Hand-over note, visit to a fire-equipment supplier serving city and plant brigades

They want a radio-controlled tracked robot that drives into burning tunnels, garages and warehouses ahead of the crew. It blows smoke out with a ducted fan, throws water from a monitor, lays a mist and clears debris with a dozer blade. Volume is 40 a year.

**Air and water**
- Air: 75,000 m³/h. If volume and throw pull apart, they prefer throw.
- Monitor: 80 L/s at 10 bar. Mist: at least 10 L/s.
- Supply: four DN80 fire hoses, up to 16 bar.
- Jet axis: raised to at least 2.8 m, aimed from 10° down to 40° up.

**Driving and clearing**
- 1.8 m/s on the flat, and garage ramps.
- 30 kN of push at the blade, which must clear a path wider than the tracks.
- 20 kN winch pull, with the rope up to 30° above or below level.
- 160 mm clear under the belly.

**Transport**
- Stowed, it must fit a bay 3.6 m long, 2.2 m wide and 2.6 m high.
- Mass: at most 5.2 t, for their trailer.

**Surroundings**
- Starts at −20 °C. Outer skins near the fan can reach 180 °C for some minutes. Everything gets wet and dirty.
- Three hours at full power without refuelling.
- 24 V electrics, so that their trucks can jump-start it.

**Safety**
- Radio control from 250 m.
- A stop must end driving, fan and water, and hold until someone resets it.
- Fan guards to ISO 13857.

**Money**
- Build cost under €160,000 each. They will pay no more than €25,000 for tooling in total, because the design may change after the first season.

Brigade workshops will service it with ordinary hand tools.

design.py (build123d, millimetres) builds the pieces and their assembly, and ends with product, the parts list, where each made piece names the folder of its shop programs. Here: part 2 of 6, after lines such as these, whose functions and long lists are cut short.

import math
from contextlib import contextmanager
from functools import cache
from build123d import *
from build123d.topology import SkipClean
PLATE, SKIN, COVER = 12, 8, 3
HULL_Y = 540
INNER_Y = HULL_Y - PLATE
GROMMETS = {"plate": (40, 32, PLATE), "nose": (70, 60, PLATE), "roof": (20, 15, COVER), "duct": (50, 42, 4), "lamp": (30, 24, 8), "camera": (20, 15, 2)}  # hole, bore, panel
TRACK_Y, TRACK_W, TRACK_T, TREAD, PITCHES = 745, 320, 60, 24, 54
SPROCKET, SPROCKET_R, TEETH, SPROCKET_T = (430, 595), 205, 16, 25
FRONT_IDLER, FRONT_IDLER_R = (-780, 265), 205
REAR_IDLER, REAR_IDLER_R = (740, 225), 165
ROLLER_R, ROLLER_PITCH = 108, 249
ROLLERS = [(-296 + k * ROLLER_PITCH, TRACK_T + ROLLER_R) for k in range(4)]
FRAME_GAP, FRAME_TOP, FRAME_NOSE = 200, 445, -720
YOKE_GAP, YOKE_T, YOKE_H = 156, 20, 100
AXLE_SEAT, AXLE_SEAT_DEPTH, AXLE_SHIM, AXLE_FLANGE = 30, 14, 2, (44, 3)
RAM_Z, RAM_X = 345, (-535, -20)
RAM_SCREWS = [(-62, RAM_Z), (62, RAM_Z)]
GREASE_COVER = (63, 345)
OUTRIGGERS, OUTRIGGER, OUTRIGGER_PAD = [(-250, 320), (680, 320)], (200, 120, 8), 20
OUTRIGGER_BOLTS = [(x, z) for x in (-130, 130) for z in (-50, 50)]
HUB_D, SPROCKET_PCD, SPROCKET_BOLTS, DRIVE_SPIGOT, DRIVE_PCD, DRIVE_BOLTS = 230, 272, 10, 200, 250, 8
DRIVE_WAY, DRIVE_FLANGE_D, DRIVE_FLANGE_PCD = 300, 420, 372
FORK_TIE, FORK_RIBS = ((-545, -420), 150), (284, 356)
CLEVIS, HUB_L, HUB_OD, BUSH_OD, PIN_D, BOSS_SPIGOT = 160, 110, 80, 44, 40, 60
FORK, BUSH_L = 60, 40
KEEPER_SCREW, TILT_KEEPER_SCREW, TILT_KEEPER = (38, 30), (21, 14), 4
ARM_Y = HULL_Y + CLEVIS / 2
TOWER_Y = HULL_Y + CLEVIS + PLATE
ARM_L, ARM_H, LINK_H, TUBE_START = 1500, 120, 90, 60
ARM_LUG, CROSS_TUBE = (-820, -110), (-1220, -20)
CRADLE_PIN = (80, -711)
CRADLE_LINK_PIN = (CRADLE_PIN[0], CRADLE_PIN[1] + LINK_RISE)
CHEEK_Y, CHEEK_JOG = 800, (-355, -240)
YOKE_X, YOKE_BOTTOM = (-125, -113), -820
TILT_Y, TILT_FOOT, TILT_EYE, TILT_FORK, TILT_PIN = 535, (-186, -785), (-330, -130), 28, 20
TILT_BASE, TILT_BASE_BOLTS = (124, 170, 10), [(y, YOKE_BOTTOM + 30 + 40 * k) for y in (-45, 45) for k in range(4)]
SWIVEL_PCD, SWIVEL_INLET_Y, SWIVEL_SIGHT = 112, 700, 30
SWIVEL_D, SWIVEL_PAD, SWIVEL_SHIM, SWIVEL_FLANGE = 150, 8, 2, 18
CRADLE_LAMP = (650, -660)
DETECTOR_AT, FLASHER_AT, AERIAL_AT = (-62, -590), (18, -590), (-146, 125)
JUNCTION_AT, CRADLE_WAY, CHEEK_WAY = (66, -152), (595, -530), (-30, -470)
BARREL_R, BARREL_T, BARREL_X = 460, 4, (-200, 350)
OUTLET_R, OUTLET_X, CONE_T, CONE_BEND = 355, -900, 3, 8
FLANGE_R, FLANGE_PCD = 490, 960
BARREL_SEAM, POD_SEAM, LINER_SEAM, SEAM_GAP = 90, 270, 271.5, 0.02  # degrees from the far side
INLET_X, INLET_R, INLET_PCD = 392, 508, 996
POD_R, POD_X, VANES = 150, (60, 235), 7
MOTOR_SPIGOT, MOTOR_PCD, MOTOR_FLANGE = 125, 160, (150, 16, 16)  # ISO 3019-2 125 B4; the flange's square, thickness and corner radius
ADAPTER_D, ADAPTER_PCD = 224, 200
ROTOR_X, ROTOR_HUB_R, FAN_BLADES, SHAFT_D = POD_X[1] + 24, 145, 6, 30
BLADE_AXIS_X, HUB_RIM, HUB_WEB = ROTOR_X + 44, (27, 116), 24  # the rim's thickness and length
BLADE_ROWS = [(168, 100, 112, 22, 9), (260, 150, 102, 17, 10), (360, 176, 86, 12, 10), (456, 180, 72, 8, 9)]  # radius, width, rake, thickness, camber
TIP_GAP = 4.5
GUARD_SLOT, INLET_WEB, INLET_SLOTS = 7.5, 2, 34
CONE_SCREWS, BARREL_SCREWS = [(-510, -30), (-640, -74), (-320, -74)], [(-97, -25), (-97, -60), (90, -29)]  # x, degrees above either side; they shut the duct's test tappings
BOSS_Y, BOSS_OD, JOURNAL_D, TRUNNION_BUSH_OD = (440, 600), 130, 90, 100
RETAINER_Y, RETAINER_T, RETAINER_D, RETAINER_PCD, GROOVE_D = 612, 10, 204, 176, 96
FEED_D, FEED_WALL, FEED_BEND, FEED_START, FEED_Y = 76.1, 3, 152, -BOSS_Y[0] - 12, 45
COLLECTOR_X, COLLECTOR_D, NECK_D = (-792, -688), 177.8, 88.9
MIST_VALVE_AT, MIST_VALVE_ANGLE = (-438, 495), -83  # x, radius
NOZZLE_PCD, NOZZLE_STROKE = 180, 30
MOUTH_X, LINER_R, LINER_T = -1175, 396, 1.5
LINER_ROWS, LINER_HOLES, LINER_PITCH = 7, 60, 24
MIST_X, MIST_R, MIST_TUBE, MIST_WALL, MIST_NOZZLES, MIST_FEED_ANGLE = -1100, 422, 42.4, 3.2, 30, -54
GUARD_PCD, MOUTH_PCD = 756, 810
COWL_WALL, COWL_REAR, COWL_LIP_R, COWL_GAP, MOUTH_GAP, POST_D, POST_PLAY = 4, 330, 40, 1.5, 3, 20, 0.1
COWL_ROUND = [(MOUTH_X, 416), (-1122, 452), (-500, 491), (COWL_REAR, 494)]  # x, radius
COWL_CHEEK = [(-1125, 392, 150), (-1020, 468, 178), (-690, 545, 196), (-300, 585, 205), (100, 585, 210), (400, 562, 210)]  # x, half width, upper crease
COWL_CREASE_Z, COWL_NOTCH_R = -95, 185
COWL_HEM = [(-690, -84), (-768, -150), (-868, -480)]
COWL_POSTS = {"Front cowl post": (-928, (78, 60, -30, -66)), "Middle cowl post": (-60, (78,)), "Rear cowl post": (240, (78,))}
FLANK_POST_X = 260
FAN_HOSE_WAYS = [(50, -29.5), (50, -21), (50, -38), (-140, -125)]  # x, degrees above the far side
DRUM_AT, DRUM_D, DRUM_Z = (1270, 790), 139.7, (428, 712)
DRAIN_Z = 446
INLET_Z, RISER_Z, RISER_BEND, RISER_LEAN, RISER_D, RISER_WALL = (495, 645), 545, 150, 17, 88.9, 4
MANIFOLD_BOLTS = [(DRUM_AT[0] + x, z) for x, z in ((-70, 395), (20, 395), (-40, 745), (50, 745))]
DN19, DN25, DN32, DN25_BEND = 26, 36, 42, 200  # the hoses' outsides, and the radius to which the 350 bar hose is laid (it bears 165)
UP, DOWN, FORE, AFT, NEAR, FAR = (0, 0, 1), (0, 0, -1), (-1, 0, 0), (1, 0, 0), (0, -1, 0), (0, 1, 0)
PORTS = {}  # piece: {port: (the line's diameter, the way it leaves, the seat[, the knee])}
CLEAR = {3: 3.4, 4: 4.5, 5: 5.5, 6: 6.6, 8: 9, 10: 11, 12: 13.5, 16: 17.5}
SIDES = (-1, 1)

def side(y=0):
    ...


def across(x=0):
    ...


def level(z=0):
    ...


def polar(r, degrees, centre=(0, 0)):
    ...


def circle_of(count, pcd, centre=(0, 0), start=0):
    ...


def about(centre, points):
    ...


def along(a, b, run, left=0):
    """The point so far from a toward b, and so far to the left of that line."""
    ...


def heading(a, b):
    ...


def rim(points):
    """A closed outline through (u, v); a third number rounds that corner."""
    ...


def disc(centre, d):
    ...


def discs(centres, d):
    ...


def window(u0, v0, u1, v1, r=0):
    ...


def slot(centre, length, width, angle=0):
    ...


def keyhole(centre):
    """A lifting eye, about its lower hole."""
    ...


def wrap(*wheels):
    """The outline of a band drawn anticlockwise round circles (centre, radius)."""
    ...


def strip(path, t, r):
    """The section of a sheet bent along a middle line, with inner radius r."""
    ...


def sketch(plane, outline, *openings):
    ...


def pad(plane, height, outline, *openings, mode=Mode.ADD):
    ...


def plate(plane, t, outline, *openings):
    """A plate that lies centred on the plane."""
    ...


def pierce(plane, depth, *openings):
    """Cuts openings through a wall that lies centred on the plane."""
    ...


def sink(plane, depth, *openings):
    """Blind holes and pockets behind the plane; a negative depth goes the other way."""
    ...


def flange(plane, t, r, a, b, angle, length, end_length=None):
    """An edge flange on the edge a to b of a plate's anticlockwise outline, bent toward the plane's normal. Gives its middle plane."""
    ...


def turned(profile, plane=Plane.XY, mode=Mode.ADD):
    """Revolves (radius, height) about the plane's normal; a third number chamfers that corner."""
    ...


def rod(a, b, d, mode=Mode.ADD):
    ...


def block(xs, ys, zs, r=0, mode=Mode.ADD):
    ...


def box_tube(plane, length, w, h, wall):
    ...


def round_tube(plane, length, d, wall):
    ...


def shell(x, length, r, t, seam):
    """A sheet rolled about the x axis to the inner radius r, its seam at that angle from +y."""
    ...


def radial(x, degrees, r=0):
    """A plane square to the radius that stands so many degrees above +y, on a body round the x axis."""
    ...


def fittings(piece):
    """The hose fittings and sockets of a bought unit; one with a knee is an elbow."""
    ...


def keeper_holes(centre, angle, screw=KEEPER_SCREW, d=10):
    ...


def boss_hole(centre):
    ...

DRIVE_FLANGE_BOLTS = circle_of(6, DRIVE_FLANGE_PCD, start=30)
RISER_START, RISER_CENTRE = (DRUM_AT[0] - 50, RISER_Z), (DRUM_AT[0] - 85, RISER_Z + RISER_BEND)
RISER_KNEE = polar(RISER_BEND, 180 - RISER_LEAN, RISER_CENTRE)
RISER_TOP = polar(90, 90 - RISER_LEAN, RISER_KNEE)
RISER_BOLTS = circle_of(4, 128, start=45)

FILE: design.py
@cache
def make_inlet_drum():
    with BuildPart() as p:
        round_tube(level(DRUM_Z[0]), DRUM_Z[1] - DRUM_Z[0], DRUM_D, 4)
        sink(across(DRUM_D / 2), DRUM_D / 2, *discs([(0, z) for z in INLET_Z], 89))
        sink(across(), DRUM_D / 2, disc((0, RISER_Z), 89), disc((0, DRAIN_Z), 17.5))
    return p.part


@cache
def make_drum_end():
    y = DRUM_AT[1] - TOWER_Y - SKIN
    with BuildPart() as p:
        plate(level(), SKIN, [(-76, -y), (76, -y), (76, 76, 75), (-76, 76, 75)])
    return p.part


@cache
def make_drum_back_plate():
    with BuildPart() as p:
        plate(side(), SKIN, [(DRUM_AT[0] - 95, 372, 15), (DRUM_AT[0] + 40, 372, 15), (DRUM_AT[0] + 85, 420, 15), (DRUM_AT[0] + 85, 768, 15), (DRUM_AT[0] - 95, 768, 15)], *discs(MANIFOLD_BOLTS, CLEAR[12]))
    return p.part


@cache
def make_riser():
    with BuildPart() as p:
        with BuildLine(Plane.XZ):
            Line(RISER_START, (RISER_CENTRE[0], RISER_Z))
            ThreePointArc((RISER_CENTRE[0], RISER_Z), polar(RISER_BEND, 225, RISER_CENTRE), RISER_KNEE)
            Line(RISER_KNEE, RISER_TOP)
        with BuildSketch(Plane((RISER_START[0], 0, RISER_Z), z_dir=(-1, 0, 0))):
            Circle(RISER_D / 2)
            Circle(RISER_D / 2 - RISER_WALL, mode=Mode.SUBTRACT)
        sweep()
    return p.part


@cache
def make_riser_flange():
    with BuildPart() as p:
        plate(level(-6), 12, disc((0, 0), 152), disc((0, 0), RISER_D + 0.3))
        pierce(level(-6), 12, *discs(RISER_BOLTS, 10))
    return p.part


@cache
def make_riser_guard():
    with BuildPart() as p:
        plate(side(), 4, [(DRUM_AT[0], DRUM_Z[0] + 12), (DRUM_AT[0], DRUM_Z[1] - 40), (DRUM_AT[0] - 370, DRUM_Z[1] - 40, 10), (DRUM_AT[0] - 370, 625, 10), (DRUM_AT[0] - 210, 590, 200), (DRUM_AT[0] - 110, DRUM_Z[0] + 12, 30)])
    return p.part


# Undercarriage, about the middle plane of its track

def frame_underside():
    points = [(FRAME_NOSE, 140, 20)]
    for x, z in ROLLERS:
        points += [(x - 48, z - 52, 55), (x + 48, z - 52, 55), (x + ROLLER_PITCH / 2, z + 45, 55)]
    return points[:-1] + [(570, 165, 100), (790, 172, 60), (850, 215, 20), (850, 342, 15)]


AXLES, FRAME_EAVE, FRAME_TOP_X, FRAME_TOP_L = ROLLERS + [REAR_IDLER], 405, -203, 794
GREASE_SCREWS = about(GREASE_COVER, [(-75, 0), (75, 0)])
RECOIL_WAY = [(FRAME_NOSE + x, FRONT_IDLER[1] + z, r) for x, z, r in ((0, 26, 5), (35, 26, 20), (35, -26, 20), (0, -26, 5))]  # for the front idler's bolts


@cache
def make_outer_frame_plate():
    with BuildPart() as p:
        plate(side(), PLATE, frame_underside() + [(385, 335, 160), (305, FRAME_EAVE, 30), (-620, FRAME_EAVE, 20), (FRAME_NOSE, 390, 20), *RECOIL_WAY], *discs(AXLES, AXLE_SEAT), slot(GREASE_COVER, 110, 64))
        pierce(side(), PLATE, *discs(GREASE_SCREWS, 8))
    return p.part


@cache
def make_inner_frame_plate():
    with BuildPart() as p:
        plate(side(), PLATE, frame_underside()[:-1] + [(835, 330, 40), (690, 440, 60), (575, 775, 150), (270, 775, 150), (200, FRAME_TOP, 30), (-620, FRAME_TOP, 20), (FRAME_NOSE, 390, 20), *RECOIL_WAY],
              *discs(AXLES, AXLE_SEAT), disc(SPROCKET, DRIVE_SPIGOT + 0.5), *discs(circle_of(DRIVE_BOLTS, DRIVE_PCD, SPROCKET), CLEAR[16]))
    return p.part


@cache
def make_frame_top():
    z, y = FRAME_TOP - SKIN / 2, FRAME_GAP / 2
    with BuildPart() as p:
        pad(across(-FRAME_TOP_L / 2), FRAME_TOP_L, strip([(y, z), (FRAME_TOP - FRAME_EAVE - y - PLATE, z), (-y - 5, FRAME_EAVE + SKIN / 2 * math.sqrt(0.5))], SKIN, 20))
    return p.part


@cache
def make_frame_bulkhead():
    y = FRAME_GAP / 2
    with BuildPart() as p:
        plate(across(RAM_X[1] + PLATE / 2), PLATE, [(-y, 290), (y, 290), (y, 398), (y - 45, FRAME_TOP - SKIN), (45 - y, FRAME_TOP - SKIN), (-y, 398)], disc((0, RAM_Z), 40), *discs(RAM_SCREWS, CLEAR[12]))
    return p.part


@cache
def make_fork_tie():  # with the frame's top it closes the idler's fork to a box
    (x0, x1), z = FORK_TIE
    with BuildPart() as p:
        plate(level(z), PLATE, window(x0, -FRAME_GAP / 2, x1, FRAME_GAP / 2))
    return p.part


@cache
def make_fork_rib():  # it leads the idler's side load into the front outrigger
    x = OUTRIGGERS[0][0] - OUTRIGGER[0] / 2
    with BuildPart() as p:
        plate(level(), PLATE, [(x, 0), (x, 68), (x - 60, 68, 100), (FRAME_NOSE + 45, 15, 5), (FRAME_NOSE + 45, 0)])
    return p.part


@cache
def make_yoke_guide():
    with BuildPart() as p:
        plate(level(), 12, window(FRAME_NOSE + 10, -10, -425, 10))
    return p.part


@cache
def make_yoke_arm():
    x, z = FRONT_IDLER
    with BuildPart() as p:
        plate(side(), YOKE_T, [(x - 36, z - YOKE_H / 2, 25), (-440, z - YOKE_H / 2, 5), (-440, z + YOKE_H / 2, 5), (x - 36, z + YOKE_H / 2, 25)], disc(FRONT_IDLER, AXLE_SEAT))
    return p.part


@cache
def make_yoke_crosshead():
    with BuildPart() as p:
        plate(across(RAM_X[0] - 10), 20, window(-YOKE_GAP / 2, FRONT_IDLER[1] - 40, YOKE_GAP / 2, RAM_Z + 50), *discs(RAM_SCREWS, CLEAR[12]))
    return p.part


@cache
def make_guard_pad():  # it holds the guard off, so that a ring spanner goes on the front idler's bolt
    with BuildPart() as p:
        plate(side(), PLATE, window(-675, 160, -435, 395, 15), window(-640, 195, -470, 360, 15))
    return p.part


@cache
def make_left_idler_guard():
    face, top = side(-FRAME_GAP / 2 - 2 * PLATE - 3), FRAME_EAVE + 5
    with BuildPart() as p:
        plate(face, 6, [(-812, 98, 15), (-425, 110, 10), (-425, top), (-785, top), (-812, 365, 15)])
        flange(face, 6, 15, (-425, top), (-785, top), -40, 55, 45)
    return p.part


@cache
def make_right_idler_guard():
    with BuildPart() as p:
        add(mirror(make_left_idler_guard(), Plane.XZ, mode=Mode.PRIVATE))
    return p.part


@cache
def make_grease_cover():
    with BuildPart() as p:
        plate(side(), COVER, window(-98, -50, 98, 50, 35), *discs([(-75, 0), (75, 0)], CLEAR[8]))
    return p.part


OUTRIGGER_L = TRACK_Y - FRAME_GAP / 2 - PLATE - HULL_Y


@cache
def make_outrigger():
    with BuildPart() as p:
        box_tube(side((OUTRIGGER_L - OUTRIGGER_PAD) / 2), OUTRIGGER_L - OUTRIGGER_PAD, *OUTRIGGER)
    return p.part


@cache
def make_outrigger_pad():
    with BuildPart() as p:
        plate(side(), OUTRIGGER_PAD, window(-158, -76, 158, 76, 20), disc((0, 0), 50))
        pierce(side(), OUTRIGGER_PAD, *discs(OUTRIGGER_BOLTS, 16))
    return p.part


@cache
def make_drive_housing():
    with BuildPart() as p:
        round_tube(side((OUTRIGGER_L - OUTRIGGER_PAD) / 2), OUTRIGGER_L - OUTRIGGER_PAD, 324, 8)
    return p.part


@cache
def make_drive_flange():  # it passes the final drive's tilting moment to the hull
    with BuildPart() as p:
        plate(side(), OUTRIGGER_PAD, disc((0, 0), DRIVE_FLANGE_D), disc((0, 0), DRIVE_WAY), *discs(DRIVE_FLANGE_BOLTS, 16))
    return p.part


@cache
def make_sprocket():
    pitch, edges = 360 / TEETH, []
    for k in range(TEETH):
        foot, shoulder, tip = ([polar(r, pitch * k + s * half) for s in SIDES] for r, half in ((SPROCKET_R, 5.4), (SPROCKET_R + 22, 2.2), (SPROCKET_R + 26, 0)))
        edges += [Edge.make_line(foot[0], shoulder[0]), Edge.make_three_point_arc(shoulder[0], tip[0], shoulder[1]), Edge.make_line(shoulder[1], foot[1]),
                  Edge.make_three_point_arc(foot[1], polar(SPROCKET_R, pitch * (k + 0.5)), polar(SPROCKET_R, pitch * (k + 1) - 5.4))]
    with BuildPart() as p:
        plate(side(), SPROCKET_T, Wire(edges), disc((0, 0), HUB_D + 0.5), *discs(circle_of(SPROCKET_BOLTS, SPROCKET_PCD), CLEAR[16]))
    return p.part


def track_line(out):
    return wrap((FRONT_IDLER, FRONT_IDLER_R + out), (REAR_IDLER, REAR_IDLER_R + out), (SPROCKET, SPROCKET_R + out))


@cache
def make_track():
    cord = 9
    groove = [(-25, -161), (20, -62), (-20, -36), (20, 36), (-20, 62), (25, 161)]
    line = track_line(cord)
    start = line.param_at_point(Vector(*polar(SPROCKET_R + cord, 90, SPROCKET)))
    frames = []
    for k in range(PITCHES):
        at, way = (line @ ((start + k / PITCHES) % 1)), (line % ((start + k / PITCHES) % 1))
        frames.append(Plane((at.X, 0, at.Y), (way.X, 0, way.Y), (way.Y, 0, -way.X)))
    with BuildPart() as p:
        plate(side(), TRACK_W, track_line(TRACK_T), track_line(0))
        extrude([sketch(frame.offset(TRACK_T - TREAD - cord), [(u + 17, v) for u, v in groove] + [(u - 17, v) for u, v in groove[::-1]]) for frame in frames], TREAD + 5, mode=Mode.SUBTRACT)
        extrude([sketch(frame.offset(-cord - 6), window(-22, -15, 22, 15)) for frame in frames], 36, mode=Mode.SUBTRACT)
        between = [(start + (k + 0.5) / PITCHES) % 1 for k in range(PITCHES)]
        horns = [Plane(((line @ f).X, y, (line @ f).Y), ((line % f).X, 0, (line % f).Y), (0, -1, 0)) for f in between for y in (-24, 44)]
        extrude([sketch(horn, [(-18, cord - 4), (18, cord - 4), (9, cord + 32), (-9, cord + 32)]) for horn in horns], 20, dir=(0, -1, 0))
    return p.part


# Each end of an axle is carried by a sleeve, which passes through a seat that is reamed in line after welding and enters the axle: 22.5 kN shears it at 47 MPa.
# The bolt only clamps. The axles are 4 short of their forks, and shim rings picked from 0 to 4 fill the gap.

def axle_sleeve(wall):
    (d, t), r, length = AXLE_FLANGE, AXLE_SEAT / 2 - 0.02, wall + AXLE_SHIM + AXLE_SEAT_DEPTH - 3
    with BuildPart() as p:
        turned([(8.5, -length, 0.5), (r, -length, 1), (r, 0), (d / 2, 0), (d / 2, t, 0.5), (8.5, t, 0.5)])
    return p.part


@cache
def make_axle_sleeve():
    return axle_sleeve(PLATE)


@cache
def make_yoke_sleeve():
    return axle_sleeve(YOKE_T)


def axle(gap):
    length = gap - 2 * AXLE_SHIM
    with BuildPart() as p:
        turned([(0, -length / 2), (36, -length / 2, 1), (36, 12 - length / 2), (22.5, 12 - length / 2), (22.5, length / 2 - 12), (36, length / 2 - 12), (36, length / 2, 1), (0, length / 2)], side())
        for s in SIDES:
            sink(side(s * length / 2), -s * AXLE_SEAT_DEPTH, disc((0, 0), AXLE_SEAT))
            sink(side(s * length / 2), -s * (AXLE_SEAT_DEPTH + 34), disc((0, 0), 16))
    return p.part


def wheel(gap, half_profile):
    """A shell that runs on its axle between the seal collars; the profile goes from one end to the middle."""
    length = gap - 2 * AXLE_SHIM
    half = [(22.55, length / 2 - 12.3), (37, length / 2 - 12.3), *half_profile]
    with BuildPart() as p:
        turned(half + [(r, -y, *rest) for r, y, *rest in half[::-1]], side())
    return p.part


@cache
def make_roller_axle():
    return axle(FRAME_GAP)


@cache
def make_track_roller():
    return wheel(FRAME_GAP, [(37, 96), (62, 96), (70, 84), (88, 84), (94, 96), (ROLLER_R, 96, 4), (ROLLER_R, 52, 4), (62, 46)])


@cache
def make_rear_idler_axle():
    return axle(FRAME_GAP)


@cache
def make_rear_idler():
    return wheel(FRAME_GAP, [(37, 96), (55, 96), (62, 66), (138, 66), (146, 90), (REAR_IDLER_R, 90, 4), (REAR_IDLER_R, 52, 4), (62, 50)])


@cache
def make_front_idler_axle():
    return axle(YOKE_GAP)


@cache
def make_front_idler():
    return wheel(YOKE_GAP, [(37, 74), (55, 74), (62, 62), (176, 62), (184, 75), (FRONT_IDLER_R, 75, 3), (FRONT_IDLER_R, 50, 3), (62, 48)])


@cache
def make_track_tensioner():  # its preload exceeds the 41 kN that the drive puts on the idler in reverse
    x0, x1 = RAM_X
    with BuildPart() as p:
        for x in (x0, x1 - 24):
            pad(across(x), 24, window(-76, RAM_Z - 48, 76, RAM_Z + 48, 20))
        rod((x0, 0, RAM_Z), (x1, 0, RAM_Z), 50)
        rod((x1 - 170, 0, RAM_Z), (x1, 0, RAM_Z), 76)
        for k in range(8):
            round_tube(Plane((x0 + 30 + 39 * k, 0, RAM_Z), z_dir=AFT), 30, 130, 41)
        rod((x1, 0, RAM_Z), (x1 + 35, 0, RAM_Z), 22)
        sink(across(x0), -24, *discs(RAM_SCREWS, 12))
        sink(across(x1), 24, *discs(RAM_SCREWS, 12))
    return p.part


PORTS["Travel motor"] = {name: (d, FORE, (x, y, -325), (x, y, -z)) for name, d, x, y, z in (("A", 26, 35, 22, 350), ("B", 26, 35, -22, 350), ("drain", 12, -45, 0, 390), ("encoder", 6, -20, 0, 405))}


@cache
def make_travel_motor():
    seat = -FRAME_GAP / 2
    with BuildPart() as p:
        turned([(0, -300), (70, -300, 6), (70, -250), (90, -250, 4), (90, seat - 14), (DRIVE_SPIGOT / 2, seat - 14, 1), (DRIVE_SPIGOT / 2, seat), (145, seat), (145, seat + 28, 2), (112, seat + 28), (112, -48), (70, -48), (70, 20), (0, 20)])
        block((-60, 60), (-45, 45), (-325, -295), 8)
        sink(level(seat), -28, *discs(circle_of(DRIVE_BOLTS, DRIVE_PCD), 16))
        fittings("Travel motor")
    return p.part


@cache
def make_planetary_hub():
    seat = -SPROCKET_T / 2
    with BuildPart() as p:
        turned([(70.1, -47.7), (125, -47.7), (125, seat - 24), (153, seat - 24, 2), (153, seat), (HUB_D / 2, seat), (HUB_D / 2, 48, 5), (92, 48), (88, 56), (30, 56), (28, 64), (0, 64), (0, 20.3), (70.1, 20.3)])
        extrude([sketch(level(48), head) for head in discs(circle_of(12, 202), 12)], 6)
        sink(level(seat), 24, *discs(circle_of(SPROCKET_BOLTS, SPROCKET_PCD), 16))
    return p.part


# Boom, about its tower pivot, reaching toward -x

@cache
def make_arm_tube():
    with BuildPart() as p:
        box_tube(across(TUBE_START - ARM_L), ARM_L - 2 * TUBE_START, FORK, ARM_H, 6)
        sink(level(ARM_H / 2), 6, *discs([(x, 0) for x in ARM_CLIPS], 6))
    return p.part


ARM_CLIPS, LINK_CLIPS = (-330, -640), (-330, -760, -1190)


@cache
def make_link_tube():
    with BuildPart() as p:
        box_tube(across(TUBE_START - ARM_L), ARM_L - 2 * TUBE_START, FORK, LINK_H, 6)
        for s in SIDES:
            sink(level(s * LINK_H / 2), s * 6, *discs([(x, 0) for x in LINK_CLIPS], 6))
    return p.part


ARM_SENSOR = (-450, 0)


@cache
def make_arm_cheek():
    with BuildPart() as p:
        plate(side(), PLATE, [(70, -80, 68), (70, 110, 68), (-700, 92, 200), (-930, 48, 10), (-1005, -10, 10), (-985, -72, 30), (-850, -185, 55), (-680, -105, 150)], disc((0, 0), HUB_OD + 0.3))
        pierce(side(), PLATE, disc(ARM_LUG, PIN_D), *keeper_holes(ARM_LUG, 90), *discs(about(ARM_SENSOR, [(-35, 0), (35, 0)]), 6))
    return p.part


@cache
def make_eye_plate():
    with BuildPart() as p:
        plate(side(), PLATE, wrap(((0, 0), 58), ((200, 0), 28)), disc((0, 0), HUB_OD + 0.3))
    return p.part


@cache
def make_pivot_hub():
    with BuildPart() as p:
        turned([(BUSH_OD / 2, -HUB_L / 2, 1), (HUB_OD / 2, -HUB_L / 2, 1), (HUB_OD / 2, HUB_L / 2, 1), (BUSH_OD / 2, HUB_L / 2, 1)])
    return p.part


@cache
def make_boom_cross_tube():
    with BuildPart() as p:
        round_tube(side(ARM_Y - FORK / 2), 2 * ARM_Y - FORK, 60.3, 6)
    return p.part


# Cradle, about the trunnion axis

JUNCTION_SCREWS = [(-20, -62), (-20, 62)]
SWIVEL_SCREWS = circle_of(6, SWIVEL_PCD, start=15)
DETECTOR_SCREWS, FLASHER_SCREWS = (about(at, [(0, -z), (0, z)]) for at, z in ((DETECTOR_AT, 45), (FLASHER_AT, 30)))
AERIAL_SCREWS = [(x, z) for x in (-36, 36) for z in (-12, 48)]


@cache
def make_left_cheek():
    low, high, front, rear = PLATE / 2 - TOWER_Y, PLATE / 2 - CHEEK_Y, YOKE_X[1], 105
    with BuildPart() as p:
        pad(across(front), 290, strip([(low, YOKE_BOTTOM + 10), (low, CHEEK_JOG[0]), (high, CHEEK_JOG[1]), (high, 260)], PLATE, 25))
        pierce(side(), 2 * CHEEK_Y, rim([(rear, 300), (rear, -378), (150, -395, 30), (168, -760, 40), (120, YOKE_BOTTOM + 10), (120, -900), (300, -900), (300, 300)]),
               rim([(front, 70), (front, 300), (rear, 300), (rear, 90), (0, 275, 45)]))
        pierce(side(high), PLATE, disc((0, 0), SWIVEL_SIGHT), keyhole((0, 138)), *discs(SWIVEL_SCREWS, CLEAR[12]))
        pierce(side(low), PLATE, *[hole for at in (CRADLE_PIN, CRADLE_LINK_PIN) for hole in (boss_hole(at), *keeper_holes(at, 0))], *discs(DETECTOR_SCREWS + FLASHER_SCREWS, CLEAR[6]), disc(CHEEK_WAY, GROMMETS["plate"][0]))
        pierce(side(high), PLATE, *discs(about(JUNCTION_AT, JUNCTION_SCREWS), 6))
    return p.part


@cache
def make_right_cheek():
    with BuildPart() as p:
        add(mirror(make_left_cheek(), Plane.XZ, mode=Mode.PRIVATE))
    return p.part


@cache
def make_inner_cheek():
    with BuildPart() as p:
        plate(side(), PLATE, [(YOKE_X[1], YOKE_BOTTOM + 10), (150, -790, 50), (145, -385, 50), (YOKE_X[1], -440)], boss_hole(CRADLE_PIN), boss_hole(CRADLE_LINK_PIN), disc((-20, -580), 90))
    return p.part


CRADLE_LAMP_SCREWS = [(s * CRADLE_LAMP[0] + y, CRADLE_LAMP[1]) for s in SIDES for y in (-22, 22)]
LATCH_Z = -735
LATCH_BOLTS = [(y, LATCH_Z + z) for y in (-62, 62) for z in (-8, 38)]


@cache
def make_cradle_plate():
    half = [(TOWER_Y + 8, YOKE_BOTTOM, 15), (TOWER_Y + 8, CHEEK_JOG[0] - 4, 30), (CHEEK_Y + 8, CHEEK_JOG[1] - 4, 30), (CHEEK_Y + 8, 20, 10), (700, 20, 30), (625, -120, 60), (610, -330, 250), (290, -665, 350)]
    with BuildPart() as p:
        plate(across(sum(YOKE_X) / 2), YOKE_X[1] - YOKE_X[0], half + [(-y, z, r) for y, z, r in half[::-1]], *[slot((s * CRADLE_WAY[0], CRADLE_WAY[1]), 130, 56) for s in SIDES])
        pierce(across(sum(YOKE_X) / 2), YOKE_X[1] - YOKE_X[0], *discs(CRADLE_LAMP_SCREWS, CLEAR[8]), *discs(LATCH_BOLTS, 10),
               *[hole for s in SIDES for hole in discs(about((s * TILT_Y, 0), TILT_BASE_BOLTS), 10)])
    return p.part


@cache
def make_cradle_beam():
    with BuildPart() as p:
        box_tube(side(INNER_Y), 2 * INNER_Y, 60, 60, 5)
    return p.part


@cache
def make_cradle_foot():
    with BuildPart() as p:
        plate(level(YOKE_BOTTOM - 10), 20, window(-200, -65, -40, 65, 20))
    return p.part


@cache
def make_tilt_lug_base():  # it stands on the cradle's foot, which takes the cylinder's push
    width, height, t = TILT_BASE
    with BuildPart() as p:
        pad(across(YOKE_X[0]), -t, window(-width / 2, YOKE_BOTTOM, width / 2, YOKE_BOTTOM + height, 10), *discs(TILT_BASE_BOLTS, CLEAR[10]))
    return p.part


@cache
def make_tilt_lug():
    (x, z), back = TILT_FOOT, YOKE_X[0] - TILT_BASE[2]
    with BuildPart() as p:
        plate(side(), PLATE, [(back, z - 30), (back, z + 30), (x - 28, z + 28, 27), (x - 28, z - 28, 27)])
        pierce(side(), PLATE, disc(TILT_FOOT, TILT_PIN), *keeper_holes(TILT_FOOT, 0, TILT_KEEPER_SCREW, 6))
    return p.part


@cache
def make_lashing_plate():
    with BuildPart() as p:
        plate(across(YOKE_X[0] - SKIN / 2), SKIN, [(-100, LATCH_Z - 45, 20), (100, LATCH_Z - 45, 20), (75, LATCH_Z + 60, 20), (-75, LATCH_Z + 60, 20)], *discs(LATCH_BOLTS, CLEAR[10]))
    return p.part


@cache
def make_lashing_lug():
    x = YOKE_X[0] - SKIN
    with BuildPart() as p:
        plate(side(), PLATE, [(x, LATCH_Z - 35), (x, LATCH_Z + 50), (x - 65, LATCH_Z + 30, 22), (x - 65, LATCH_Z - 25, 22)], disc((x - 36, LATCH_Z + 3), 26))
    return p.part


@cache
def make_aerial_plate():
    with BuildPart() as p:
        plate(side(), 6, [(-200, 40, 8), (-85, 40, 8), (-85, 195, 8), (-200, 210, 8)], *discs(about(AERIAL_AT, AERIAL_SCREWS), CLEAR[8]))
    return p.part


@cache
def make_loom_guard():
    with BuildPart() as p:
        pad(level(-225), 355, strip([(85, -3), (158, -3), (158, 45)], 6, 15))
    return p.part


# The trunnions are water swivels: each hose enters from behind and leaves through the journal. Their axis is z, measured from the robot's middle.
# A split bronze retainer in the trunnion's groove takes the water's thrust, 10 kN at 16 bar.
# The two bosses are bored in line, and the two pads faced parallel, after welding. A trunnion has no pilot: it finds its place in its bush, is shimmed to its pad, and is then bolted.

SWIVEL_END = CHEEK_Y - PLATE - SWIVEL_PAD - SWIVEL_SHIM - SWIVEL_FLANGE
BUSH_PLAY, GREASE_Y = 0.25, 577


@cache
def make_swivel_trunnion():
    shoulder, r, groove = BOSS_Y[1] + 4.5, JOURNAL_D / 2 - 0.04, (RETAINER_Y - 1, RETAINER_Y + RETAINER_T + 1)
    with BuildPart() as p:
        turned([(35, BOSS_Y[1] - 79), (r, BOSS_Y[1] - 79, 2), (r, shoulder), (54, shoulder, 1), (54, groove[0]), (GROOVE_D / 2, groove[0]), (GROOVE_D / 2, groove[1]), (54, groove[1]),
                (54, SWIVEL_END - 20), (41, SWIVEL_END - 20), (41, SWIVEL_END), (35, SWIVEL_END)])
        rod((0, 0, SWIVEL_INLET_Y), (60, 0, SWIVEL_INLET_Y), 68, Mode.SUBTRACT)
    return p.part


def swivel_disc(t, hole, *bore):
    with BuildPart() as p:
        pad(level(), t, disc((0, 0), SWIVEL_D), *discs(SWIVEL_SCREWS, hole), *[disc((0, 0), d) for d in bore])
    return p.part


@cache
def make_swivel_flange():
    return swivel_disc(SWIVEL_FLANGE, 12)


@cache
def make_trunnion_pad():
    return swivel_disc(SWIVEL_PAD, CLEAR[12], SWIVEL_SIGHT)


@cache
def make_trunnion_shim():
    return swivel_disc(SWIVEL_SHIM, CLEAR[12], SWIVEL_SIGHT)


SPIGOT_SHARE = 0.35


def hose_tail(spigot, bore, hose, length):
    r = spigot / 2 - 0.1
    with BuildPart() as p:
        turned([(bore / 2, 0), (r, 0, 0.5), (r, length * SPIGOT_SHARE), (hose / 2, length * SPIGOT_SHARE), (hose / 2, length, 2), (bore / 2, length)])
    return p.part


@cache
def make_swivel_hose_tail():
    return hose_tail(68, 60, 80, 80)


@cache
def make_mist_hose_tail():
    return hose_tail(34, 30, 42, 45)


MIST_PORT_Y, MIST_PORT_ANGLE, SEAT_DEPTH = 487, 250, 72


def trunnion_boss(mist_port):
    y0, y1 = BOSS_Y
    with BuildPart() as p:
        turned([(FEED_D / 2 + 0.15, y0, 0.5), (BOSS_OD / 2, y0, 1), (BOSS_OD / 2, y1, 1), (TRUNNION_BUSH_OD / 2, y1, 1), (TRUNNION_BUSH_OD / 2, y1 - SEAT_DEPTH), (JOURNAL_D / 2 + 1, y1 - SEAT_DEPTH), (JOURNAL_D / 2 + 1, y1 - 82), (FEED_D / 2 + 0.15, y1 - 82)])
        rod((0, 0, GREASE_Y), (0, -BOSS_OD, GREASE_Y), 10, Mode.SUBTRACT)  # M10x1
        if mist_port:
            rod((0, 0, MIST_PORT_Y), (BOSS_OD, 0, MIST_PORT_Y), 34, Mode.SUBTRACT)
    return p.part


@cache
def make_monitor_boss():
    return trunnion_boss(False)


@cache
def make_mist_boss():
    return trunnion_boss(True)


RETAINER_BOLTS = circle_of(4, RETAINER_PCD, start=45)


@cache
def make_boss_flange():
    with BuildPart() as p:
        plate(side(), 20, disc((0, 0), RETAINER_D), disc((0, 0), BOSS_OD + 0.3))
        pierce(side(), 20, *discs(RETAINER_BOLTS, 10))
    return p.part


@cache
def make_swivel_retainer():
    with BuildPart() as p:
        plate(side(), RETAINER_T, disc((0, 0), RETAINER_D), disc((0, 0), GROOVE_D + 1), *discs(RETAINER_BOLTS, CLEAR[10]))
        split(bisect_by=level(0.5))
    return p.part


@cache
def make_trunnion_bush():  # the groove leads the grease to the cross hole, however the bush is turned
    y, r, bore = BOSS_Y[1], TRUNNION_BUSH_OD / 2 + 0.048, (JOURNAL_D + BUSH_PLAY) / 2
    with BuildPart() as p:
        turned([(bore, y - 59, 0.5), (r, y - 59, 1), (r, GREASE_Y - 3), (r - 1, GREASE_Y - 3), (r - 1, GREASE_Y + 3), (r, GREASE_Y + 3), (r, y), (58, y), (58, y + 4, 0.5), (bore, y + 4, 1)])
        rod((0, 0, GREASE_Y), (0, -r, GREASE_Y), 4.2, Mode.SUBTRACT)
    return p.part


@cache
def make_swivel_seal():
    y = BOSS_Y[1] - SEAT_DEPTH
    with BuildPart() as p:
        turned([(JOURNAL_D / 2 - 0.04, y + 2), (47, y + 6), (48, y), (TRUNNION_BUSH_OD / 2, y), (TRUNNION_BUSH_OD / 2, y + 12), (JOURNAL_D / 2 - 0.04, y + 12)])
    return p.part


@cache
def make_tilt_arm():
    with BuildPart() as p:
        plate(side(), PLATE, wrap(((0, 0), 160), (TILT_EYE, 30)), disc((0, 0), BOSS_OD + 0.3))
        pierce(side(), PLATE, disc(TILT_EYE, TILT_PIN), *keeper_holes(TILT_EYE, heading(TILT_EYE, (0, 0)), TILT_KEEPER_SCREW, 6))
    return p.part


# Fan head, about the trunnion axis

FLANGE_BOLTS, GUARD_SCREWS, INLET_SCREWS = circle_of(12, FLANGE_PCD, start=15), circle_of(6, GUARD_PCD, start=30), circle_of(8, INLET_PCD, start=22.5)
MOTOR_BOLTS, ADAPTER_BOLTS, NOZZLE_BOLTS = circle_of(4, MOTOR_PCD), circle_of(4, ADAPTER_PCD, start=45), circle_of(4, NOZZLE_PCD, start=45)
GUARD_X, MOUTH_SCREWS = OUTLET_X - SKIN, circle_of(8, MOUTH_PCD)


def barrel_screw_seats():
    return [radial(x, a, BARREL_R + BARREL_T) for x, angle in BARREL_SCREWS for a in (angle, 180 - angle)]

@cache
def make_fan_barrel():
    with BuildPart() as p:
        shell(BARREL_X[0], BARREL_X[1] - BARREL_X[0], BARREL_R, BARREL_T, BARREL_SEAM)
        pierce(side(), 2 * FLANGE_R, disc((0, 0), BOSS_OD + 0.3))
        for x, angle in FAN_HOSE_WAYS:
            pierce(radial(x, angle, BARREL_R), 20, disc((0, 0), GROMMETS["duct"][0]))
        for seat in barrel_screw_seats():
            pierce(seat, 20, disc((0, 0), 6))
        for name in ("Middle cowl post", "Rear cowl post"):
            x, (angle,) = COWL_POSTS[name]
            (x, r), slope = cowl_line(x)
            for a in (angle, 180 - angle):
                pierce(radial(x + slope * (r - BARREL_R - BARREL_T / 2), a, BARREL_R), 20, disc((0, 0), POST_D + 0.3))
    return p.part


@cache
def make_barrel_flange():
    with BuildPart() as p:
        plate(across(BARREL_X[0] + 4), SKIN, disc((0, 0), 2 * FLANGE_R), disc((0, 0), 2 * (BARREL_R + BARREL_T) + 0.4))
        pierce(across(BARREL_X[0] + 4), SKIN, *discs(FLANGE_BOLTS, 8))
    return p.part


def spun(middle, t, r):
    """A shell spun about z along a middle line (radius, height)."""
    revolve(sketch(Plane.XZ, strip(middle, t, r)), Axis.Z)


CONE_L, SPRINGBACK = BARREL_X[0] - OUTLET_X, 0.15
CONE_LINE = [(OUTLET_R, CONE_T / 2), (OUTLET_R + 14, CONE_T / 2), (BARREL_R + CONE_T / 2, CONE_L - 95), (BARREL_R + CONE_T / 2, CONE_L - CONE_T / 2), (FLANGE_R, CONE_L - CONE_T / 2)]
BELL_L = INLET_X - BARREL_X[1]
BELL_LINE = [(BARREL_R - 2, CONE_T / 2), (BARREL_R + 11, CONE_T / 2), (BARREL_R + 19, BELL_L - CONE_T / 2), (INLET_R, BELL_L - CONE_T / 2)]
CONE_WALL = [(OUTLET_X + height, radius) for radius, height in CONE_LINE[1:3]]


def cone_skin(x):
    """The outside of the cone's straight wall near x, as (x, radius); the spun shell springs a little off its mandrel."""
    return along(*CONE_WALL, (x - CONE_WALL[0][0]) / math.cos(math.radians(heading(*CONE_WALL))), CONE_T / 2 + SPRINGBACK)


def cone_screw_seats():
    slope = math.tan(math.radians(heading(*CONE_WALL)))
    return [Plane((cone_skin(x)[0], *polar(cone_skin(x)[1], a)), (0, *polar(1, a + 90)), (-slope, *polar(1, a))) for x, angle in CONE_SCREWS for a in (angle, 180 - angle)]


@cache
def make_outlet_cone():
    with BuildPart() as p:
        spun(CONE_LINE, CONE_T, CONE_BEND)
        for seat in cone_screw_seats():
            pierce(Plane(coaxial(OUTLET_X).inverse() * Location(seat)), 20, disc((0, 0), 6))
        pierce(level(CONE_L), 10, *discs(FLANGE_BOLTS, CLEAR[8]))
    return p.part


@cache
def make_inlet_bell():
    with BuildPart() as p:
        spun(BELL_LINE, CONE_T, CONE_BEND)
        pierce(level(BELL_L), 10, *discs(INLET_SCREWS, CLEAR[6]))
    return p.part


@cache
def make_outlet_ring():
    with BuildPart() as p:
        plate(across(OUTLET_X - SKIN / 2), SKIN, disc((0, 0), 2 * LINER_R + 4), disc((0, 0), 2 * OUTLET_R))
        pierce(across(OUTLET_X - SKIN / 2), SKIN, *discs(GUARD_SCREWS, 8))
    return p.part


MIST_VALVE_SCREWS = [(-22, 0), (22, 0)]


@cache
def make_mist_valve_bracket():
    x, r = MIST_VALVE_AT
    with BuildPart() as p:
        plate(level(), SKIN, [cone_skin(x - 45), cone_skin(x + 125), (x + 38, r + 20, 8), (x - 38, r + 20, 8)], *discs(about(MIST_VALVE_AT, MIST_VALVE_SCREWS), CLEAR[6]))
    return p.part


@cache
def make_motor_pod():
    with BuildPart() as p:
        shell(POD_X[0], POD_X[1] - POD_X[0] - 12, POD_R - BARREL_T, BARREL_T, POD_SEAM)
    return p.part


def motor_square(play=0):
    """The outline of the fan motor's flange, with a corner at each of its bolts."""
    half, r = MOTOR_FLANGE[0] / 2 + play, MOTOR_FLANGE[2] + play
    return Rot(0, 0, 45) * window(-half, -half, half, half, r)


@cache
def make_motor_plate():  # the motor passes through it from behind, and its flange centres in the opening
    with BuildPart() as p:
        plate(across(POD_X[1] - 6), 12, disc((0, 0), 2 * POD_R), motor_square(1))
        pierce(across(POD_X[1] - 6), 12, *discs(ADAPTER_BOLTS, 12))
    return p.part


@cache
def make_motor_adapter():  # it takes the motor's ISO 3019-2 125 B4 flange, and is bolted to it on the bench
    with BuildPart() as p:
        pad(across(POD_X[1]), PLATE, disc((0, 0), ADAPTER_D), disc((0, 0), MOTOR_SPIGOT + 0.4), *discs(ADAPTER_BOLTS, CLEAR[12]))
        sink(across(POD_X[1]), -PLATE, *discs(MOTOR_BOLTS, 12))
    return p.part


@cache
def make_guide_vane():
    with BuildPart() as p:
        plate(level(), BARREL_T, [(POD_X[0] + 15, POD_R), (POD_X[1] - 25, POD_R), (POD_X[1] - 10, BARREL_R - 0.1), (POD_X[0] + 45, BARREL_R - 0.1)])
    return p.part


def guard(radii, ring, spokes, hub_r, rim_r):
    """A flat guard of rings of that width and spokes 6 wide, in the plane x = 0."""
    cells = []
    for r0, r1 in zip(radii, radii[1:]):
        for k in range(spokes):
            a, b = ([polar(r, 360 * k / spokes + math.degrees(math.asin(3 / r))), polar(r, 360 * (k + 0.5) / spokes), polar(r, 360 * (k + 1) / spokes - math.degrees(math.asin(3 / r)))] for r in (r0 + ring / 2, r1 - ring / 2))
            cells.append(Wire([Edge.make_three_point_arc(*a), Edge.make_line(a[2], b[2]), Edge.make_three_point_arc(*b[::-1]), Edge.make_line(b[0], a[0])]))
    plate(across(), COVER, disc((0, 0), 2 * rim_r), *cells, *([disc((0, 0), 2 * hub_r)] if hub_r else []))


@cache
def make_outlet_guard():  # cut from sheet, not welded from wire
    with BuildPart() as p:
        guard([126, 184, 242, 300, OUTLET_R + 3], COVER, 12, 116, LINER_R + 8)  # 11 clear of the nozzle's flange, which the welded pipework places
        pierce(across(), COVER, *discs(GUARD_SCREWS, CLEAR[8]))
    return p.part


@cache
def make_inlet_guard():  # ISO 13857 asks 20 behind a slot of up to 8, and the rotor is 26 from the outer face
    with BuildPart() as p:
        guard([POD_R + (GUARD_SLOT + INLET_WEB) * k for k in range(INLET_SLOTS + 1)], INLET_WEB, 24, 0, INLET_R)
        pierce(across(), COVER, *discs(INLET_SCREWS, CLEAR[6]))
    return p.part


@cache
def make_guard_rib():
    with BuildPart() as p:
        plate(level(BARREL_T / 2), BARREL_T, [(0, 0), (30, 0), (30, 200, 50), (10, INLET_R - 8, 4), (0, INLET_R - 8)])
    return p.part


MIST_ANGLES = [360 * k / MIST_NOZZLES for k in range(MIST_NOZZLES)]
NOZZLE_ROW_X = MIST_X - (MIST_R - LINER_R)
MIST_SOCKET, SOCKET_PROUD = 12, 7


@cache
def make_perforated_liner():
    holes = [(NOZZLE_ROW_X + 32 + row * LINER_PITCH, 360 * (k + 0.5 * (row % 2)) / LINER_HOLES, 11) for row in range(LINER_ROWS) for k in range(LINER_HOLES)]
    holes += [(NOZZLE_ROW_X, angle, 26) for angle in MIST_ANGLES]
    with BuildPart() as p:
        shell(MOUTH_X, GUARD_X - COVER - MOUTH_X, LINER_R, LINER_T, LINER_SEAM)
        with SkipClean():
            extrude([sketch(radial(x, angle, LINER_R - 2), disc((0, 0), d)) for x, angle, d in holes], 6, clean=False, mode=Mode.SUBTRACT)
    return p.part


@cache
def make_mouth_ring():
    with BuildPart() as p:
        plate(across(MOUTH_X - COVER / 2), COVER, disc((0, 0), 2 * COWL_ROUND[0][1]), disc((0, 0), 2 * LINER_R), *discs(MOUTH_SCREWS, CLEAR[5]))
    return p.part


@cache
def make_liner_flange():
    with BuildPart() as p:
        pad(across(MOUTH_X), 5, disc((0, 0), MOUTH_PCD + 12), disc((0, 0), 2 * (LINER_R + LINER_T) + 0.3), *discs(MOUTH_SCREWS, 5))
    return p.part


def mist_seat(angle):
    """Where a nozzle seats on the ring; it points forward and inward at 45 degrees."""
    way = (Vector(-1, 0, 0) - Vector(0, *polar(1, angle))).normalized()
    return Plane(Vector(MIST_X, *polar(MIST_R, angle)) + way * (MIST_TUBE / 2 + 0.1), (0, *polar(1, angle + 90)), way)


def mist_ring_half(s):
    """A half hoop of tube, one bay for each nozzle."""
    bay, angles = 360 / MIST_NOZZLES, [angle for angle in MIST_ANGLES if s * polar(1, angle)[0] > 0]
    start = Location(Plane((MIST_X, MIST_R, 0), (0, 1, 0), (0, 0, 1)))
    with BuildPart() as p, SkipClean():
        revolve([sketch(Plane(Rot(angle - bay / 2, 0, 0) * start), disc((0, 0), MIST_TUBE), disc((0, 0), MIST_TUBE - 2 * MIST_WALL)) for angle in angles], Axis.X, bay, clean=False)
        extrude([sketch(mist_seat(angle).offset(1), disc((0, 0), MIST_SOCKET + 0.2)) for angle in angles], -8, clean=False, mode=Mode.SUBTRACT)
        if s > 0:
            extrude(sketch(across(MIST_X), disc(polar(MIST_R, MIST_FEED_ANGLE), 34)), MIST_TUBE, clean=False, mode=Mode.SUBTRACT)
    return p.part


@cache
def make_left_mist_ring():
    return mist_ring_half(-1)


@cache
def make_right_mist_ring():
    return mist_ring_half(1)


@cache
def make_mist_ring_stay():
    r, x = LINER_R + LINER_T, MIST_X + MIST_TUBE / 2
    with BuildPart() as p:
        plate(level(), COVER, [(x - 10, r), (x + 60, r), (x + 15, MIST_R + 12, 5), (x - 10, MIST_R + 12)])
        pierce(level(), COVER, disc((MIST_X, MIST_R), MIST_TUBE + 0.1))
    return p.part


@cache
def make_mist_socket():
    with BuildPart() as p:
        round_tube(level(-5), 5 + SOCKET_PROUD, MIST_SOCKET, 2)
    return p.part


@cache
def make_mist_nozzle():
    with BuildPart() as p:
        turned([(2.25, SOCKET_PROUD - 10), (4, SOCKET_PROUD - 10), (4, SOCKET_PROUD), (5.5, SOCKET_PROUD), (5.5, 20, 2), (2.25, 20)])
        pad(level(14), 4, circle_of(6, 13.8), disc((0, 0), 4.5))
    return p.part


# The monitor draws 40 L/s from each trunnion; the two feed pipes meet in a collector behind it.

@cache
def make_monitor_feed_pipe():
    with BuildPart() as p:
        with BuildLine():
            FilletPolyline((0, FEED_START), (0, -FEED_Y), (COLLECTOR_X[1], -FEED_Y), radius=FEED_BEND)
        with BuildSketch(side(FEED_START)):
            Circle(FEED_D / 2)
            Circle(FEED_D / 2 - FEED_WALL, mode=Mode.SUBTRACT)
        sweep()
    return p.part


@cache
def make_collector_back():
    with BuildPart() as p:
        plate(across(COLLECTOR_X[1] + SKIN / 2), SKIN, disc((0, 0), COLLECTOR_D + 8), *discs([(s * FEED_Y, 0) for s in SIDES], FEED_D + 0.3))
    return p.part


@cache
def make_collector_shell():
    with BuildPart() as p:
        round_tube(across(COLLECTOR_X[0]), COLLECTOR_X[1] - COLLECTOR_X[0], COLLECTOR_D, 4)
    return p.part


@cache
def make_collector_front():
    with BuildPart() as p:
        plate(across(COLLECTOR_X[0] - SKIN / 2), SKIN, disc((0, 0), COLLECTOR_D + 8), disc((0, 0), NECK_D + 0.3))
    return p.part


@cache
def make_monitor_neck():
    with BuildPart() as p:
        round_tube(across(OUTLET_X), COLLECTOR_X[0] - OUTLET_X, NECK_D, 4)
    return p.part


@cache
def make_monitor_flange():
    with BuildPart() as p:
        plate(across(OUTLET_X + 6), 12, disc((0, 0), 210), disc((0, 0), NECK_D + 0.3))
        pierce(across(OUTLET_X + 6), 12, *discs(NOZZLE_BOLTS, 10))
    return p.part


PORTS["Monitor nozzle"] = {"plug": (8, AFT, (74, 0, 56))}


@cache
def make_monitor_nozzle():
    with BuildPart() as p:
        turned([(40, 0), (105, 0), (105, 14, 1), (48, 14), (48, 90), (56, 90), (56, 96), (52, 96), (52, 190), (38, 190)])
        plate(side(), 4, window(-44, 115, 44, 150))
        turned([(0, 110), (9, 110), (9, 195), (32, 208), (32, 213), (14, 213), (12, 226), (0, 226)])
        block((40, 74), (-26, 26), (24, 88), 8)
        pierce(level(7), 14, *discs(NOZZLE_BOLTS, CLEAR[10]))
        fittings("Monitor nozzle")
    return p.part


@cache
def make_pattern_sleeve():
    with BuildPart() as p:
        turned([(52.05, 96), (64, 96, 2), (64, 150), (76, 160), (76, 205, 5), (62, 205), (52.05, 190)])
    return p.part


FAN_PORT_ANGLE = FAN_HOSE_WAYS[0][1]
PORTS["Fan motor"] = {name: (d, (*polar(1, FAN_PORT_ANGLE), 0), *[(*along((0, 0), polar(1, FAN_PORT_ANGLE), run, left), z) for z in (-200, knee)])
                      for name, d, run, left, knee in (("A", DN25, 0, -24, -222), ("B", DN25, 0, 18, -222), ("drain", DN19, 0, -57, -222), ("encoder", 6, -40, 0, -252))}


@cache
def make_fan_motor():
    t = MOTOR_FLANGE[1]
    with BuildPart() as p:
        turned([(0, -185), (62, -185, 6), (62, 0), (MOTOR_SPIGOT / 2, 0), (MOTOR_SPIGOT / 2, 9, 1), (22.6, 9), (22.6, -60), (0, -60)])
        pad(level(-t), t, motor_square(), disc((0, 0), MOTOR_SPIGOT / 2), *discs(MOTOR_BOLTS, CLEAR[12]))
        rod((0, 0, -200), (0, 0, -180), 146)
        fittings("Fan motor")
    return p.part


KEY, KEYWAY = (8, 7, 50), 3.3  # DIN 6885 A
HUB_SEAT = 58


@cache
def make_fan_motor_shaft():
    shoulder = ROTOR_X - POD_X[1]
    with BuildPart() as p:
        turned([(0, -59.7), (22.5, -59.7), (22.5, shoulder), (SHAFT_D / 2 - 0.01, shoulder), (SHAFT_D / 2 - 0.01, shoulder + HUB_SEAT - 2, 1), (0, shoulder + HUB_SEAT - 2)])
        sink(level(shoulder + HUB_SEAT - 2), 32, disc((0, 0), 12))
        sink(across(SHAFT_D / 2), 4, slot((0, shoulder + 28), KEY[2], KEY[0], 90))
    return p.part


@cache
def make_fan_key():
    with BuildPart() as p:
        with BuildSketch():
            SlotOverall(KEY[2], KEY[0])
        extrude(amount=KEY[1])
        chamfer(p.faces().sort_by(Axis.Z)[0].edges() + p.faces().sort_by(Axis.Z)[-1].edges(), 0.3)
    return p.part


# The rotor is bolted, not welded. Each blade's foot is a saddle on the hub's rim, which sets its pitch; two M12 screws take its pull of 38 kN at 2600 rpm.
# The blades go on in opposite pairs of like weight. The rotor is balanced on a mandrel to ISO 21940 G6.3, in two planes, by screws in the trim holes of the rim.
# The key carries the torque and the centre bolt only retains the hub; all the rotor's screws are set with thread locker.

BLADE_ANGLES = [360 * (k + 0.5) / FAN_BLADES for k in range(FAN_BLADES)]
BLADE_SCREWS, BLADE_FOOT = [(40, -10), (-40, 10)], [(-66, -58), (-30, -58), (66, -26), (66, 58), (30, 58), (-66, 26)]
BUSH_D, BUSH_FLANGE, HUB_BOLTS = 60, (130, 12), circle_of(6, 96, start=30)
TRIM_HOLES = circle_of(12, 2 * ROTOR_HUB_R - HUB_RIM[0], start=15)


def blade_place(angle):
    return Pos(BLADE_AXIS_X, 0, 0) * Rot(angle - 90, 0, 0)


@cache
def make_rotor_hub():
    bore, half, web = ROTOR_HUB_R - HUB_RIM[0], HUB_RIM[1] / 2, HUB_WEB / 2
    profile = [(BUSH_D / 2, web, 1), (bore, web, 4), (bore, half, 1), (ROTOR_HUB_R, half, 1)]
    with BuildPart() as p:
        turned(profile + [(r, -z, corner) for r, z, corner in profile[::-1]])
        pierce(level(), HUB_WEB, *discs(HUB_BOLTS, CLEAR[10]))
        for s in SIDES:
            sink(level(s * half), s * 14, *discs(TRIM_HOLES, 6))
        for angle in BLADE_ANGLES:
            sink(Plane(coaxial(BLADE_AXIS_X).inverse() * blade_place(angle)).offset(ROTOR_HUB_R), HUB_RIM[0] + 10, *discs(BLADE_SCREWS, 12))
    return p.part


@cache
def make_hub_bush():  # steel takes the key
    r, web = BUSH_D / 2 - 0.01, BLADE_AXIS_X - HUB_WEB / 2 - ROTOR_X
    d, t = BUSH_FLANGE
    with BuildPart() as p:
        turned([(SHAFT_D / 2, 0, 0.5), (r, 0, 1), (r, web - t), (d / 2, web - t, 1), (d / 2, web, 1), (r, web), (r, HUB_SEAT, 1), (SHAFT_D / 2, HUB_SEAT, 1)])
        block((0, SHAFT_D / 2 + KEYWAY), (-KEY[0] / 2, KEY[0] / 2), (0, HUB_SEAT), mode=Mode.SUBTRACT)
        sink(level(web), t, *discs(HUB_BOLTS, 10))
    return p.part


def blade_section(radius, width, rake, thickness, camber):
    """A cambered section with blunt edges; x runs along the fan's axis and y round it."""
    back, face = ([(-rake / 2 + s * 1.5, -width / 2, radius), (camber + s * thickness / 2, 0, radius), (rake / 2 + s * 1.5, width / 2, radius)] for s in SIDES)
    return Wire([Edge.make_spline(back), Edge.make_line(back[2], face[2]), Edge.make_spline(face[::-1]), Edge.make_line(face[0], back[0])])


def blade_casting():
    with BuildPart() as p:
        loft([Face(blade_section(*row)) for row in BLADE_ROWS])
        pad(level(BLADE_ROWS[0][0]), -40, BLADE_FOOT)
        fillet(p.faces().filter_by(Plane.XY).sort_by(Axis.Z)[1].inner_wires()[0].edges(), 4)
        rod((-HUB_RIM[1], 0, 0), (HUB_RIM[1], 0, 0), 2 * ROTOR_HUB_R, Mode.SUBTRACT)
        rod((-HUB_RIM[1], 0, 0), (HUB_RIM[1], 0, 0), 2 * (BARREL_R - TIP_GAP), Mode.INTERSECT)
    return p.part


@cache
def make_fan_blade():
    with BuildPart() as p:
        add(blade_casting())
        sink(level(BLADE_ROWS[0][0]), 40, *discs(BLADE_SCREWS, CLEAR[12]))
    return p.part


@cache
def make_rotor_washer():
    with BuildPart() as p:
        plate(level(SKIN / 2), SKIN, disc((0, 0), 60), disc((0, 0), CLEAR[12]))
    return p.part


# Cowl

def cowl_line(x, inset=0):
    """The cowl's profile at x, a parabola through the last three points of COWL_ROUND: the point so far under the skin, and the slope there."""
    (x0, r0), (x1, r1), (x2, r2) = COWL_ROUND[1:]
    first = (r1 - r0) / (x1 - x0)
    second = ((r2 - r1) / (x2 - x1) - first) / (x2 - x0)
    r, slope = r0 + (x - x0) * (first + second * (x - x1)), first + second * (2 * x - x0 - x1)
    return along((x, r), (x + 1, r + slope), 0, -inset), slope


def cowl_seat(x, degrees):
    """The cowl's outer skin at x, where it is round: a plane whose normal points outward."""
    (x, r), slope = cowl_line(x)
    return Plane((x, *polar(r, degrees)), (0, *polar(1, degrees + 90)), (-slope, *polar(1, degrees)))


def cowl_cheek_section(k, inset):
    x, half_width, crease = COWL_CHEEK[k]
    slopes = [heading(a, b) for a, b in zip(COWL_CHEEK, COWL_CHEEK[1:])][max(k - 1, 0):k + 1]
    station, w = polar(inset / math.cos(math.radians(slopes[0] - slopes[-1]) / 2), (slopes[0] + slopes[-1]) / 2 - 90, (x, half_width))
    r, inset = cowl_line(x)[0][1], half_width - w
    upper, lower = (-0.5 * r, 0.84 * r), (-300, COWL_CREASE_Z - 0.62 * (half_width - 300))
    corners = []
    for inner, corner, left in ((upper, (-half_width, crease), inset), (lower, (-half_width, COWL_CREASE_Z), -inset)):
        a, b = along(inner, corner, 0, left), along(inner, corner, 100, left)
        corners.append((a, (-w, a[1] + (b[1] - a[1]) * (-w - a[0]) / (b[0] - a[0]))))
    return across(station) * rim([(-100, 0), corners[0][0], (*corners[0][1], 30 - inset), (*corners[1][1], 10 - inset), corners[1][0]])


@cache
def cowl_body(inset, beyond=0):
    """The left half of the cowl as a solid, so far inside its skin and run on so far past its ends."""
    lip, shoulder = COWL_ROUND[:2]
    crease = math.radians(heading(lip, shoulder)) - math.atan(cowl_line(shoulder[0])[1])
    start, knee = along(lip, shoulder, -beyond - 5, -inset), along(shoulder, lip, inset * math.tan(crease / 2), inset)
    back = [cowl_line(shoulder[0] + 15 + k * (COWL_REAR + 10 - shoulder[0]) / 6, inset)[0] for k in range(7)]
    with BuildPart() as p:
        loft([sketch(across(x), disc((0, 0), 2 * r)) for x, r in back])
        revolve(sketch(Plane.XY, [(start[0], 0), start, (*knee, COWL_LIP_R - inset), back[0], (back[0][0], 0)]), Axis.X)
        loft([Face(cowl_cheek_section(k, inset)) for k in range(len(COWL_CHEEK))], ruled=True)
        block((MOUTH_X + MOUTH_GAP - beyond, COWL_REAR + beyond), (-700, beyond - COWL_GAP), (-700, 700), mode=Mode.INTERSECT)
    return p.part


def cowl_cutaway():
    """What is trimmed off, seen from the side: the rear underside and the notch round the trunnion."""
    z, r = COWL_HEM[0][1], COWL_NOTCH_R
    return [(*COWL_HEM[0], 30), (*COWL_HEM[1], 30), along(COWL_HEM[1], COWL_HEM[2], 480), (COWL_REAR + 30, -610), (COWL_REAR + 30, z), (r, z), (r, r, r - 5), (-r, r, r - 5), (-r, z)]


def lamp_pod_plane(s):
    """On the cowl's flat flank: u runs aft from the pod's front and v up from its lower edge."""
    a, b = ((x, s * w) for x, w, crease in COWL_CHEEK[1:3])
    return Plane((*along(a, b, 8), 8), (b[0] - a[0], b[1] - a[1], 0), (b[1] - a[1], a[0] - b[0], 0))


LAMP_WAY = (160, 75)


def flank_seat(s):
    """The cowl's outer skin behind the trunnion: a plane whose normal points outward."""
    a, b = (row[:2] for row in COWL_CHEEK[-2:])
    x, y = along(a, b, FLANK_POST_X - a[0])
    nx, ny = polar(1, heading(a, b) + 90)
    return Plane((x, s * y, 0), (0, 0, s), (nx, s * ny, 0))


def cowl_screw_seats(s):
    return [cowl_seat(x, 90 - s * (90 - angle)) for x, angles in COWL_POSTS.values() for angle in angles] + [flank_seat(s)]


# Each half is fixed at the middle screw of its lamp pod, and slides under the flanges of all its other sleeves.
# From 20 to 200 C it grows 8.8 more than the duct at the rearmost screw and 2.5 at the mouth; at -30 C it is 2.5 shorter.

def cowl_slot_seats(s):
    """The screws behind the pod, on planes whose x points aft: those on top, then the one on the flank."""
    *top, flank = cowl_screw_seats(s)[len(COWL_POSTS["Front cowl post"][1]):]
    return [Plane(seat.origin, AFT, (0, seat.z_dir.Y, seat.z_dir.Z)) for seat in top] + [Plane(flank.origin, AFT, (0, s, 0))]
